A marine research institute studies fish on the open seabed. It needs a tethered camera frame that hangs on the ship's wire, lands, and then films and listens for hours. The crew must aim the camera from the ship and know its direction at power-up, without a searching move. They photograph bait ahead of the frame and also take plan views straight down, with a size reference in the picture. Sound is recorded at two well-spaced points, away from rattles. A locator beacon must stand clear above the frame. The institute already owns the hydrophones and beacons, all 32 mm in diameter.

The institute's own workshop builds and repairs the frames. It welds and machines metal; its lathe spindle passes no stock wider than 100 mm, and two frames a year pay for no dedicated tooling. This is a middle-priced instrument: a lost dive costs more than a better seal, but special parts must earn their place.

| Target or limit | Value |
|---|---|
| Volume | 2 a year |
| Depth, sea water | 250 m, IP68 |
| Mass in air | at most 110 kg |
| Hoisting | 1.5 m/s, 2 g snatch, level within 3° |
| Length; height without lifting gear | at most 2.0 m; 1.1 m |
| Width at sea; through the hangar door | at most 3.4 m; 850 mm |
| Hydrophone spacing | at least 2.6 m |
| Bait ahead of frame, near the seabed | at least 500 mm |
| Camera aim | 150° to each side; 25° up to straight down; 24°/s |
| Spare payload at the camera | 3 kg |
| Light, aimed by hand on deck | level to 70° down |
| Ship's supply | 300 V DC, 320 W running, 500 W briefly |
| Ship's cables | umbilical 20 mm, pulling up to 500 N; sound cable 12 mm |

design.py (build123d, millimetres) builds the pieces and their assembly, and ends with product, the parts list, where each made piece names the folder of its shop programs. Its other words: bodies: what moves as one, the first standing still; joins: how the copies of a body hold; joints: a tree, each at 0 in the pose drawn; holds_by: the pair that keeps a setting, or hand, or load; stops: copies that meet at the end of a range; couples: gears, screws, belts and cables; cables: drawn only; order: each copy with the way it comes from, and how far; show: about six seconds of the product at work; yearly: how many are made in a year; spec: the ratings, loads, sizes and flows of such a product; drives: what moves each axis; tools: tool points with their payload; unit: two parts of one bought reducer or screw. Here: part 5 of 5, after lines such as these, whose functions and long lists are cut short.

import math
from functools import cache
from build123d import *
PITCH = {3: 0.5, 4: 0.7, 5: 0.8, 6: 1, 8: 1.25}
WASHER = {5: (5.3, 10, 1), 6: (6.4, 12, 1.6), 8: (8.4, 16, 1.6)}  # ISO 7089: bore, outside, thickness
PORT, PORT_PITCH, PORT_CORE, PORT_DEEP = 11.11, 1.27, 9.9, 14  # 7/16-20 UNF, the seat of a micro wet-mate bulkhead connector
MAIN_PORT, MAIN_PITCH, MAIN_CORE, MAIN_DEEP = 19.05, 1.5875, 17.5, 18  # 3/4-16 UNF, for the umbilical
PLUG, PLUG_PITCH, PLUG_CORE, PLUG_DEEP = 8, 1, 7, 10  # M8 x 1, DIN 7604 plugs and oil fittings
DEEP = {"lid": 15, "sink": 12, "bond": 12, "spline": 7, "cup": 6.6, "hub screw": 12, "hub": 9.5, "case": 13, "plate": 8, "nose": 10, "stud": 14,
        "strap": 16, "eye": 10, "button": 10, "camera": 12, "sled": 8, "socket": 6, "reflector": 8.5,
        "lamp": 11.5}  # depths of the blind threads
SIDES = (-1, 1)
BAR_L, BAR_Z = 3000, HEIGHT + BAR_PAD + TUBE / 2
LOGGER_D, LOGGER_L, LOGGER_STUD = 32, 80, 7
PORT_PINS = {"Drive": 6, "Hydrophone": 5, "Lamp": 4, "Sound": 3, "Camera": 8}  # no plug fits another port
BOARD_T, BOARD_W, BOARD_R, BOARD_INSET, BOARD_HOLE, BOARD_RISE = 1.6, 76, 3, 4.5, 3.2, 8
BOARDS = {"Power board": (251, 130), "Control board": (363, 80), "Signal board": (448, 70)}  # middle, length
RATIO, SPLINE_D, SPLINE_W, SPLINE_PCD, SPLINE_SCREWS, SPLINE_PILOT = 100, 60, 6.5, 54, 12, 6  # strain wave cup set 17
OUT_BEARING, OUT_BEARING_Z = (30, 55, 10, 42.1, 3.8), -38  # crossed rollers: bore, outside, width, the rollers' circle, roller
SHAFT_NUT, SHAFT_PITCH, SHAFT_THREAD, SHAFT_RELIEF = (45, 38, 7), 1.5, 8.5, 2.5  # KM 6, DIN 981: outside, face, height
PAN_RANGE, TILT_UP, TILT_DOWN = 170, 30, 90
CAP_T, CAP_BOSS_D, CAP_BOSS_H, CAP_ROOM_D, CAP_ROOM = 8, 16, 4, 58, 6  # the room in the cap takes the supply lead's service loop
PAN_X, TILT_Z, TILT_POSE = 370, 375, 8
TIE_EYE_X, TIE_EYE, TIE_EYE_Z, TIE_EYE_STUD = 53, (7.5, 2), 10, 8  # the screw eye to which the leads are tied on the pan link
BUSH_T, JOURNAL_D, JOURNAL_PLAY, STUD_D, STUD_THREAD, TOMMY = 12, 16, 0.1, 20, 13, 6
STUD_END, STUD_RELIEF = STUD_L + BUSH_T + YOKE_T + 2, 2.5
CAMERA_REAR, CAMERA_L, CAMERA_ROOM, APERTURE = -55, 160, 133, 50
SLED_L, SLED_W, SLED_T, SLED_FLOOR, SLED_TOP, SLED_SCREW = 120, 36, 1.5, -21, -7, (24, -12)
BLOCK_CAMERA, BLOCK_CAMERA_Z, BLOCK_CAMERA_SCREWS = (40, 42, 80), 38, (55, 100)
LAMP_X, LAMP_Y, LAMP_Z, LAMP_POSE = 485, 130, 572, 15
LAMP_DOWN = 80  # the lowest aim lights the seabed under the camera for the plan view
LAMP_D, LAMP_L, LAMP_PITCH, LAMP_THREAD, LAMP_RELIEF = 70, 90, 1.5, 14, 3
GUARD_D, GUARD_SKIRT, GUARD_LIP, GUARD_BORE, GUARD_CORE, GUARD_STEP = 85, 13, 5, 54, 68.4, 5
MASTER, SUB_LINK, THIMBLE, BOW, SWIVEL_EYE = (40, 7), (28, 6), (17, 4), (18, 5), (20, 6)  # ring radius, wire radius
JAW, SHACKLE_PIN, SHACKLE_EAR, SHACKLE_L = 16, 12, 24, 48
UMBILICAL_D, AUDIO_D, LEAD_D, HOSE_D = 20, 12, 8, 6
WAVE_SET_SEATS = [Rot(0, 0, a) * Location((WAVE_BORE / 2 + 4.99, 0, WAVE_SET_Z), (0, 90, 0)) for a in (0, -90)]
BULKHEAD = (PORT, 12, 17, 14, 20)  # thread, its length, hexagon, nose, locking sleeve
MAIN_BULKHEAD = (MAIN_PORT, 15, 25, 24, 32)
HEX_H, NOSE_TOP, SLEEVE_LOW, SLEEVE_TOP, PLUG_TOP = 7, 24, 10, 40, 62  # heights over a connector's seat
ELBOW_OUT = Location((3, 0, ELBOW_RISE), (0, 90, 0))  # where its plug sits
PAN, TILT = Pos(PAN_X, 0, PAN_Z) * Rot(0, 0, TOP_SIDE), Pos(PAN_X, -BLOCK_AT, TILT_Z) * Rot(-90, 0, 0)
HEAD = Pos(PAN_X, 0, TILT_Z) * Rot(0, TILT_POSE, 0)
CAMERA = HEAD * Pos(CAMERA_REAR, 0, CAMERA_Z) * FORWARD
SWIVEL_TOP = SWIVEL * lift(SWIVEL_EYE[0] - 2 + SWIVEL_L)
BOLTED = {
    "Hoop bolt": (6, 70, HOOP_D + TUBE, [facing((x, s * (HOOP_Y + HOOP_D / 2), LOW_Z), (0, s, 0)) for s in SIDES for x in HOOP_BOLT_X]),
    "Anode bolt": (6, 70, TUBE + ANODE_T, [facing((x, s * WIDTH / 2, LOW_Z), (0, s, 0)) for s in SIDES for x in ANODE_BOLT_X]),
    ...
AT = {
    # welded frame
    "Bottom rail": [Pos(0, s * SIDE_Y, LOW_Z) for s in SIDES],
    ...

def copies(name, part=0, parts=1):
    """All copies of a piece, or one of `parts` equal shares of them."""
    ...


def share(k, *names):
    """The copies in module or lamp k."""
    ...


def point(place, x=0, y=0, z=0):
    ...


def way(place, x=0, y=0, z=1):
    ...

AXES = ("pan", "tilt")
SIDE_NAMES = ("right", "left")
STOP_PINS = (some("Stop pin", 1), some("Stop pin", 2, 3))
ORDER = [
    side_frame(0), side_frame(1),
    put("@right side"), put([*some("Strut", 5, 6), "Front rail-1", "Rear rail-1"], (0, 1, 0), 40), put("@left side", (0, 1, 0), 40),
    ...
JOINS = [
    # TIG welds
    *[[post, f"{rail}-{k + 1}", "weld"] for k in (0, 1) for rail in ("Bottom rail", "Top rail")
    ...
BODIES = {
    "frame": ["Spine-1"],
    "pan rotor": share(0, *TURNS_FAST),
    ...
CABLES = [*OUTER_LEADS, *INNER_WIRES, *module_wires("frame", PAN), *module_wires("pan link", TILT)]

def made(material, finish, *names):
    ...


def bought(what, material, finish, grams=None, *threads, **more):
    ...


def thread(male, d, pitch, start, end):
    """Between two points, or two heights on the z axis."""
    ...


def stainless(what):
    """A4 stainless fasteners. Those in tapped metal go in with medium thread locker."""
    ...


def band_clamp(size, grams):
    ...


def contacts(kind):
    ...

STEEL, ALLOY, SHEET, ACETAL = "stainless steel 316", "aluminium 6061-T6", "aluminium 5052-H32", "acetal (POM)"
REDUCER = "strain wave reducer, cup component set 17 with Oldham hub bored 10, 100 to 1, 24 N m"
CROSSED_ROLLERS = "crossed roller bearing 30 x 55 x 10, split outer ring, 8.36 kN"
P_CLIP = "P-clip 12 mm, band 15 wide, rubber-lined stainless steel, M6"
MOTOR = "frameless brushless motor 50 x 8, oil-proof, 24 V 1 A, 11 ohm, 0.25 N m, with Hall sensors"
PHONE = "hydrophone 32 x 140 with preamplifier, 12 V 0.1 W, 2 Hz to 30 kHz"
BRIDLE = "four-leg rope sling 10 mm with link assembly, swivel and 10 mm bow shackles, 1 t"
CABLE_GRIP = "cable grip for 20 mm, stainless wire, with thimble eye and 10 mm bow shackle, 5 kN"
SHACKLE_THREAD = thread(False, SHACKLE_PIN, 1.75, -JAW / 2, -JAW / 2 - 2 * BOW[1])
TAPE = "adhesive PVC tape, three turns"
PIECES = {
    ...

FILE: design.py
    **made(STEEL, "black paint", "Hoop"),
    **made("mild steel S235", "dark grey paint", "Ballast weight"),
    **made(ALLOY, "plain aluminium", "Crossbar", "Heat sink"),
    **made(ALLOY, "light grey anodised aluminium", "Housing tube", "Rear lid", "Front lid"),
    **made(ALLOY, "grey anodised aluminium", "Gear case", "Nose cap", "Motor housing", "Module cap", "Bearing plate", "Module saddle", "Module strap"),
    **made(ALLOY, "black anodised aluminium", "Camera body", "Camera bezel", "Camera cap", "Lamp body"),
    **made(ALLOY, "polished aluminium", "Reflector"),
    **made(SHEET, "plain aluminium", "Carriage", "Camera sled"),
    **made(SHEET, "light grey anodised aluminium", "Yoke arm", "Camera tray"),
    **made(ACETAL, "grey plastic", "Sensor clamp"),
    **made(ACETAL, "white plastic", "Lamp guard"),
    **made(ACETAL, "black plastic", "Housing saddle", "Camera cradle", "Cradle cap", "Carriage disc", "Idler bush"),
    **made("acrylic", "clear", "Camera window"),
    **made("rubber EPDM", "black rubber", "Sensor sleeve"),
    **made("FR4", "green", *BOARDS, "Driver board"),
    "Circular spline": bought(REDUCER, "cast iron", "grey steel", 75),
    "Flexspline": bought(REDUCER, "alloy steel", "bright steel", 30),
    "Wave generator": bought(REDUCER, "bearing steel", "bright steel", 45,
                             *[thread(False, 3, 0.5, point(seat, z=-5), point(seat, z=0.4)) for seat in WAVE_SET_SEATS]),
    "Stator": bought(MOTOR, "laminated silicon steel", "steel", 40),
    "Windings": bought(MOTOR, "copper, potted", "copper", 45),
    "Rotor": bought(MOTOR, "steel ring with neodymium magnets", "nickel", 32.5),
    "Output inner ring": bought(CROSSED_ROLLERS, "bearing steel", "ground steel", 49.3),  # 176 N m of tilting moment; head and payload ask 9
    "Output outer ring": bought(CROSSED_ROLLERS, "bearing steel", "ground steel", 70.7),
    "Shaft nut": bought("bearing lock nut KM6, DIN 981, M30 x 1.5", "steel", "blackened steel", 43,
                        thread(False, OUT_BEARING[0], SHAFT_PITCH, 0, SHAFT_NUT[2])),  # with thread locker
    **{f"Rotor {ring} ring": {"bought": "BEARING 6901"} for ring in ("inner", "outer")},
    "Lip seal": bought("rotary shaft seal 25 x 40 x 7, type AS, nbr", "rubber", "black rubber", 11.8),
    "Shaft circlip": bought("shaft circlip DIN 471 10 x 1, groove 9.6 x 1.1", "spring steel", "blackened spring steel", 0.43, flexible=True),
    "Key": bought("parallel key DIN6885 A 6 x 6 x 18, stainless", STEEL, "stainless steel", 4.8),
    "Stop pin": stainless("ISO2338 6x14"),
    "Nose dowel": stainless("ISO2338 4x10"),
    "Saddle dowel": stainless("ISO2338 5x22"),
    "Arm dowel": stainless("ISO2338 5x10"),
    "Wave washer": bought("wave spring washer 23.6 x 20.2 x 0.3, free height 2.1, 30 N at 1.2", "spring steel", "bright steel", 0.28, flexible=True),
    "Serrated washer": bought("serrated safety washer M4, 4.3 x 7 x 0.5, stainless", STEEL, "stainless steel", 0.1),
    "Encoder magnet": bought("diametrically magnetised disc magnet 4 x 4, N45, for on-axis angle sensors", "neodymium", "nickel", 0.38),
    "Hub screw": stainless("ISO10642 M6x16"),
    "Cup screw": {"bought": "ISO4762 M5x12"},  # class 12.9, in oil: six of them carry 64 N m by friction
    "Small spacer": bought("aluminium spacer for M5, 8 x 38", "aluminium", "plain aluminium", 2.9),
    "Large spacer": bought("insulating spacer for M8, 12 x 40, glass-epoxy", "glass-filled epoxy", "#b9c48a plastic", 4.3),
    "Insulating washer": bought("insulating washer M8, 30 x 2, glass-epoxy", "glass-filled epoxy", "#b9c48a plastic", 2.4),
    "Driver spacer": bought("aluminium round spacer M3 x 8, plain, outside 6", "aluminium", "plain aluminium", 0.44),
    "Board standoff": bought("brass hexagon pillar M3 x 8 with a 6 mm stud", "brass", "brass", 1.8,
                             thread(True, 3, 0.5, 0, -6), thread(False, 3, 0.5, BOARD_RISE, BOARD_RISE - 6)),
    "Lid O-ring": {"bought": "ORING 96x3.5", "material": "rubber NBR"},
    "Spigot O-ring": {"bought": "ORING 65x2", "material": "rubber NBR"},
    "Nose O-ring": {"bought": "ORING 52x2", "material": "rubber NBR"},
    "Window O-ring": {"bought": "ORING 56x2", "material": "rubber NBR"},
    "Glass O-ring": {"bought": "ORING 56x2", "material": "rubber FKM"},
    "Screw plug": bought("hexagon screw plug DIN 7604 M8x1 with bonded seal, stainless", STEEL, "stainless steel", 8,
                         thread(True, PLUG, PLUG_PITCH, 0, -8)),
    "Oil elbow": bought("self-sealing swivel elbow coupling M8x1 for 6 mm oil hose, stainless", STEEL, "stainless steel", 14,
                        thread(True, PLUG, PLUG_PITCH, 0, -7)),
    "Compensator": bought("oil compensator 50 x 90, 60 ml, 0.3 bar, with hose ports, fill valve and low-oil switch", "acetal", "grey plastic", 260),
    **{f"{kind} bulkhead": bought(f"micro wet-mate bulkhead connector 7/16-20, {contacts(kind)}, with O-ring", "glass-filled epoxy", "black plastic", 25,
                                  thread(True, PORT, PORT_PITCH, 0, -BULKHEAD[1]), thread(True, BULKHEAD[3], 1.5, NOSE_TOP, HEX_H))
       for kind in PORT_PINS},
    **{name: bought(f"micro wet-mate swivel elbow bulkhead connector 7/16-20, {contacts(kind)}, with O-ring", "glass-filled epoxy", "black plastic", 35,
                    thread(True, PORT, PORT_PITCH, 0, -BULKHEAD[1]), thread(True, BULKHEAD[3], 1.5, point(ELBOW_OUT, z=NOSE_TOP), point(ELBOW_OUT, z=HEX_H)))
       for name, kind in (("Elbow bulkhead", "Drive"), ("Camera elbow", "Camera"))},
    **{f"{kind} plug": bought(f"keyed micro wet-mate cable plug, {contacts(kind)}, with locking sleeve, "
                              f"moulded on {AUDIO_D if kind == 'Sound' else LEAD_D} mm cable", "acetal and neoprene", "#b5281c plastic", 22,
                              thread(False, BULKHEAD[3], 1.5, SLEEVE_LOW, NOSE_TOP)) for kind in PORT_PINS},
    "Splice": bought("moulded three-way cable splice, one 8 mm lead into one of 8 and two of 5, with two fixing holes", "polyurethane", "black plastic", 10),
    "Umbilical bulkhead": bought("wet-mate bulkhead power inlet 3/4-16, 12 pins, 600 V 10 A, with O-ring", "glass-filled epoxy", "black plastic", 70,
                                 thread(True, MAIN_PORT, MAIN_PITCH, 0, -MAIN_BULKHEAD[1]), thread(True, MAIN_BULKHEAD[3], 1.5, NOSE_TOP, HEX_H)),
    "Umbilical plug": bought("keyed wet-mate cable plug, 12 pins, 600 V 10 A, with locking sleeve", "acetal and neoprene", "black plastic", 60,
                             thread(False, MAIN_BULKHEAD[3], 1.5, SLEEVE_LOW, NOSE_TOP)),
    "Converter": bought("isolated DC converter brick 300 V to 24 V 400 W with input fuse", "aluminium", "black plastic", 260),  # on heat-sink paste
    "Earth tag": bought("bare ring terminal 2.5 mm2, M4", "copper, tinned", "tin", 1.2),
    "Bond terminal": bought("bare ring terminal 6 mm2, M6", "copper, tinned", "tin", 2.4),
    "Leak probe": bought("leak probe 5 V on an adhesive pad", "ABS", "blue plastic", 6),
    "Desiccant": bought("silica gel cartridge on an adhesive pad", "ABS", "white plastic", 30),
    "Camera desiccant": bought("silica gel cartridge 4 g on an adhesive pad", "ABS", "white plastic", 6),
    "Camera block": bought("zoom video camera block 10 x, 460 lines, RS-485 control, 12 V 3 W", "steel sheet", "black paint", 130,
                           *[thread(False, 3, 0.5, (0, SLED_FLOOR, z), (0, SLED_FLOOR + 6, z)) for z in BLOCK_CAMERA_SCREWS]),
    "Laser": bought("underwater scaling laser 25 x 140, 635 nm, 12 V 0.5 W", "aluminium", "black anodised aluminium", 150),
    "Bulb": bought("halogen capsule lamp GY6.35, 24 V 100 W", "glass", "white", 3),
    "Bulb socket": bought("ceramic lampholder GY6.35, 29 x 12, 10 A", "ceramic", "white", 18),
    "Lamp glass": bought("toughened borosilicate sight glass DIN 7080 63 x 15, 40 bar", "glass", "clear", 104),
    "Friction washer": {"bought": "NYLON M6"},
    "Hydrophone boot": bought(PHONE, "polyurethane", "black plastic", 42),
    "Hydrophone base": bought(PHONE, "epoxy", "black plastic", 35),
    "Hydrophone post": bought(PHONE, "epoxy", "black plastic", 25),
    "Hydrophone ceramic": bought(PHONE, "piezo ceramic, silvered", "silver", 37),
    "Hydrophone preamplifier": bought(PHONE, "potted electronics", "green", 20),
    "Pinger": bought("self-contained locator pinger 32 x 100, 37 kHz", "aluminium", "black anodised aluminium", 190),
    "Depth logger": bought("self-contained depth and temperature logger 32 x 80, M6 stud", "titanium", "grey steel", 170,
                           thread(True, 6, 1, 0, -LOGGER_STUD)),
    "Anode": bought("zinc anode 120 x 35 x 20, two holes", "zinc", "zinc", 570),  # 0.12 A each; the frame's bare steel draws 0.3 to 0.45 A
    "Button anode": bought("zinc button anode 25 x 12, for an M5 screw", "zinc", "zinc", 40),
    "Housing liner": bought("self-adhesive rubber strip 60 x 2, EPDM", "rubber EPDM", "black rubber", 55),
    "Ballast band": band_clamp("70 to 95", 35),
    "Housing band": band_clamp("140 to 165", 50),
    "Compensator band": band_clamp("70 to 95", 35),
    "Lead tape": bought(TAPE, "PVC", "#2f62c8 plastic", 2, flexible=True),
    "Last tape": bought(TAPE, "PVC", "#e6d84a plastic", 2, flexible=True),
    "End tape": bought(TAPE, "PVC", "#e0453c plastic", 2, flexible=True),
    "Post tape": bought(TAPE, "PVC", "black plastic", 2, flexible=True),
    "Umbilical tape": bought(TAPE, "PVC", "#2f62c8 plastic", 2, flexible=True),
    "Master link": bought(BRIDLE, STEEL, "stainless steel", 310),
    "Sub-link": bought(BRIDLE, STEEL, "stainless steel", 160),
    "Front leg": bought(BRIDLE, "steel rope in a black jacket", "black plastic", 260),
    "Rear leg": bought(BRIDLE, "steel rope in a black jacket", "black plastic", 300),
    "Shackle": bought(BRIDLE, STEEL, "stainless steel", 110, SHACKLE_THREAD),
    "Cable grip": bought(CABLE_GRIP, STEEL, "grey steel", 150),
    "Grip shackle": bought(CABLE_GRIP, STEEL, "stainless steel", 110, SHACKLE_THREAD),
    **{name: bought("cable tie 4.8 wide, nylon, weatherproof", "nylon", "black plastic", grams, flexible=True)
       for name, grams in (("Spine tie", 2), ("Lamp tie", 2), ("Bundle tie", 1), ("Housing tie", 3), ("Coil tie", 2), ("Hank tie", 1), ("Tray tie", 1))},
    "Rail clip": bought(P_CLIP, STEEL, "stainless steel", 10.1),
    "Rail clip lining": bought(P_CLIP, "rubber EPDM", "black rubber", 1.8, flexible=True),
    "Arm clip": bought("nylon P-clip 8 mm, 10 wide, M4, black", "pa6", "black plastic", 0.75, flexible=True),
    "Screw eye": bought("screw eye M5 x 8 with collar, stainless", STEEL, "stainless steel", 7.5, thread(True, 5, PITCH[5], 0, -TIE_EYE_STUD)),
    "Swivel body": bought(BRIDLE, STEEL, "stainless steel", 320),
    "Swivel eye": bought(BRIDLE, STEEL, "stainless steel", 180),
    "Shackle pin": bought("screw pin M12 of a 10 mm bow shackle", STEEL, "stainless steel", 45,
                          thread(True, SHACKLE_PIN, 1.75, -JAW / 2, -JAW / 2 - 2 * BOW[1] - 1)),
    "Set screw": stainless("ISO4026 M3x5"),
    **{name: stainless(f"ISO4762 {size}") for size, names in {
        "M3x6": ("Board screw", "Block screw"), "M3x8": ("Sled screw",), "M3x12": ("Spline screw", "Converter screw", "Socket screw"),
        "M3x25": ("Driver screw", "Nose screw", "Reflector screw"), "M4x8": ("Arm clip screw",), "M4x10": ("Carriage screw", "Earth screw"),
        "M4x16": ("Cap screw", "Splice screw"), "M4x25": ("Lid screw",), "M4x45": ("Case screw",), "M5x12": ("Arm screw",),
        "M5x16": ("Saddle screw",), "M5x20": ("Button screw",), "M6x12": ("Bond screw",), "M6x16": ("Lamp screw", "Disc screw"),
        "M6x20": ("Tray screw",), "M6x25": ("Sink screw",), "M6x30": ("Strap screw",), "M6x70": ("Cradle screw",)}.items() for name in names},
    **{name: stainless(f"{'ISO4017' if name.endswith('bolt') else 'ISO4762'} M{d}x{length}") for name, (d, length, _, _) in BOLTED.items()},
    **{f"Washer M{d}": stainless(f"ISO7089 M{d}") for d in WASHER},
    **{f"Lock nut M{d}": stainless(f"ISO7040 M{d}") for d in WASHER},
}
PIECES["Idler stud"]["threads"] = [thread(True, 8, PITCH[8], -STUD_RELIEF, -STUD_THREAD)]
PIECES["Output shaft"]["threads"] = [thread(True, OUT_BEARING[0], SHAFT_PITCH, OUT_BEARING_Z - SHAFT_THREAD, OUT_BEARING_Z - 1)]
PIECES["Module cap"]["threads"] = [thread(False, 8, PITCH[8], CAP_T, CAP_T - DEEP["stud"])]
PIECES["Lamp body"]["threads"] = [thread(True, LAMP_D, LAMP_PITCH, 0, -LAMP_THREAD)]
PIECES["Lamp guard"]["threads"] = [thread(False, LAMP_D, LAMP_PITCH, -GUARD_SKIRT, 0)]

product = {
    "name": "Seafloor camera frame with hydrophone crossbar",
    "yearly": 2,
    "pieces": PIECES,
    "bodies": BODIES,
    "joins": JOINS,
    "joints": [
        {"name": "pan", "type": "hinge", "on": "frame", "moves": "pan link", "at": point(PAN), "axis": [0, 0, 1], "range": [-PAN_RANGE, PAN_RANGE]},
        {"name": "pan rotor", "type": "hinge", "on": "frame", "moves": "pan rotor", "at": point(PAN), "axis": [0, 0, 1]},
        {"name": "tilt", "type": "hinge", "on": "pan link", "moves": "tilt link", "at": point(HEAD), "axis": [0, 1, 0],
         "range": [-TILT_UP - TILT_POSE, TILT_DOWN - TILT_POSE]},
        {"name": "tilt rotor", "type": "hinge", "on": "pan link", "moves": "tilt rotor", "at": point(HEAD), "axis": [0, 1, 0]},
        *[{"name": f"{side} lamp", "type": "hinge", "on": "frame", "moves": f"{side} lamp", "at": [LAMP_X, s * LAMP_Y, LAMP_Z], "axis": [0, 1, 0],
           "range": [-LAMP_POSE, LAMP_DOWN - LAMP_POSE], "holds_by": [f"Friction washer-{8 * k + 1}", f"Lamp bracket-{k + 1}"]}
          for k, (side, s) in enumerate(zip(SIDE_NAMES, SIDES))],
        # the swivel turns all round; in use the umbilical allows the frame about a turn each way
        {"name": "yaw", "type": "hinge", "on": "frame", "moves": "swivel", "at": point(SWIVEL_TOP), "axis": way(SWIVEL_TOP), "holds_by": "load"},
    ],
    # the encoders read the outputs themselves, so no axis moves at power-up; the stops only guard the leads if the controller fails
    "stops": [{"joint": "pan", "at": s * PAN_RANGE, "between": ["Output hub-1", "Stop pin-1"]} for s in SIDES]
    + [{"joint": "tilt", "at": end - TILT_POSE, "between": ["Output hub-2", pin]} for end, pin in zip((TILT_DOWN, -TILT_UP), STOP_PINS[1])]
    + [{"joint": f"{side} lamp", "at": end - LAMP_POSE, "between": [f"Lamp screw-{4 * k + 3}", f"Lamp bracket-{k + 1}"]}
       for k, side in enumerate(SIDE_NAMES) for end in (0, LAMP_DOWN)],
    "couples": [{"follows": f"{axis} rotor", "drive": axis, "ratio": -RATIO, "between": share(k, "Wave generator", "Flexspline"), "unit": True}
                for k, axis in enumerate(AXES)],
    # 1 A: 0.25 N m x 100 x 70% gives 17.5 N m, at 400 rpm from 21.6 V; stalled, 2.1 A gives 37 N m
    "drives": [{"joint": axis, "by": share(k, "Stator", "Rotor"), "rated": 15, "peak": 35, "speed": 24, "brake": False} for k, axis in enumerate(AXES)],
    "tools": [{"on": "Camera tray-1", "at": point(CAMERA, z=CAMERA_L), "payload_kg": 3}],
    # 300 V DC, 1.4 A: from the ship, through umbilical and power inlet, to the converter.
    #   The deck unit, which is left out, holds the earth-leakage trip and the stop button, whose contactor cuts this rail and so both drives.
    # Earth: the third core goes to the heat sink, and so to the rear lid. From there serrated washers and the lid screws bond tube and front lid,
    #   and the strap bonds the spine, and with it the frame and its anodes.
    # 24 V, 16 A: from the converter to the power board.
    #   Lamps, 4.2 A each: 7 A slow fuse, relay, soft start, orange lead. Each start goes through 3.9 ohms for 2 to 3 s and draws 5.5 A at most,
    #   so both lamps, both drives stalled and all else ask 15.8 A. The water cools the lamps; in air they are only flashed.
    #   Pan and tilt, 2.3 A at most: 3 A fuse, yellow and orange lead with the RS-485 pair, driver board. Three half-bridges feed each
    #   motor, whose 11 ohms limit it to 2.1 A; its Hall sensors, which commutate it, go by the flat lead. The encoder chip sits over the
    #   magnet in the output's rod: 14 bits a turn, absolute, 0.022 degrees.
    #   There is no holding brake. Without power a relay shorts the tilt drive's supply, so that the motor brakes through its bridges' diodes:
    #   the loaded tray sinks at 12 degrees a second at most, until it hangs nearly plumb.
    # 12 V, 1 A, twice: from the power board's two regulators, which a diode and 1000 uF carry through 20 ms without the 24 V rail.
    #   One feeds the signal board, with camera (0.25 A, red lead) and hydrophones (black leads); the other the control board,
    #   with the lasers (0.08 A, red lead) on a transistor. Each wet lead has a resettable fuse.
    # 5 V, 1 A: a regulator on the control board and on each driver board. Leak probe and low-oil switch are inputs of the control board.
    # Zoom, focus and exposure are commanded by an RS-485 pair of their own, from the control board down the red lead.
    #   The control board biases all three pairs, so that they idle at 0.25 V or more.
    # Commands and video go up the umbilical's two pairs, sound up the audio cable. Pinger and logger have their own cells.
    "cables": CABLES,
    "order": ORDER,
    "show": [
        {"light": True, "seconds": 0.5},
        {"move": {"pan": 50, "tilt": 10, "yaw": 90}, "seconds": 1.5},
        {"move": {"pan": -40, "tilt": -20, "yaw": -90}, "seconds": 1.5},
        # the plan view is taken with the head turned aft: the camera then hangs ahead of the pan axis, and looks down past the ballast channel
        {"move": {"pan": -PAN_RANGE + 5, "tilt": 30, "yaw": 0}, "seconds": 1.5},
        {"move": {"tilt": TILT_DOWN - TILT_POSE}, "seconds": 1.5},
        {"move": {"pan": 0, "tilt": 0}, "seconds": 2},
    ],
    "spec": {
        "size": [None, BAR_L, None],
        "grams": 90000,
        "volts": 300, "watts": 320, "ip": 68,
        "loads": [{"joint": axis, "newton_metres": 35} for axis in AXES]
        + [{"on": eye, "newtons": 800, "way": way(shackle, 1, 0, 0)} for eye, shackle in zip(copies("Lifting eye"), AT["Shackle"])],  # a 2 g snatch
    },
}
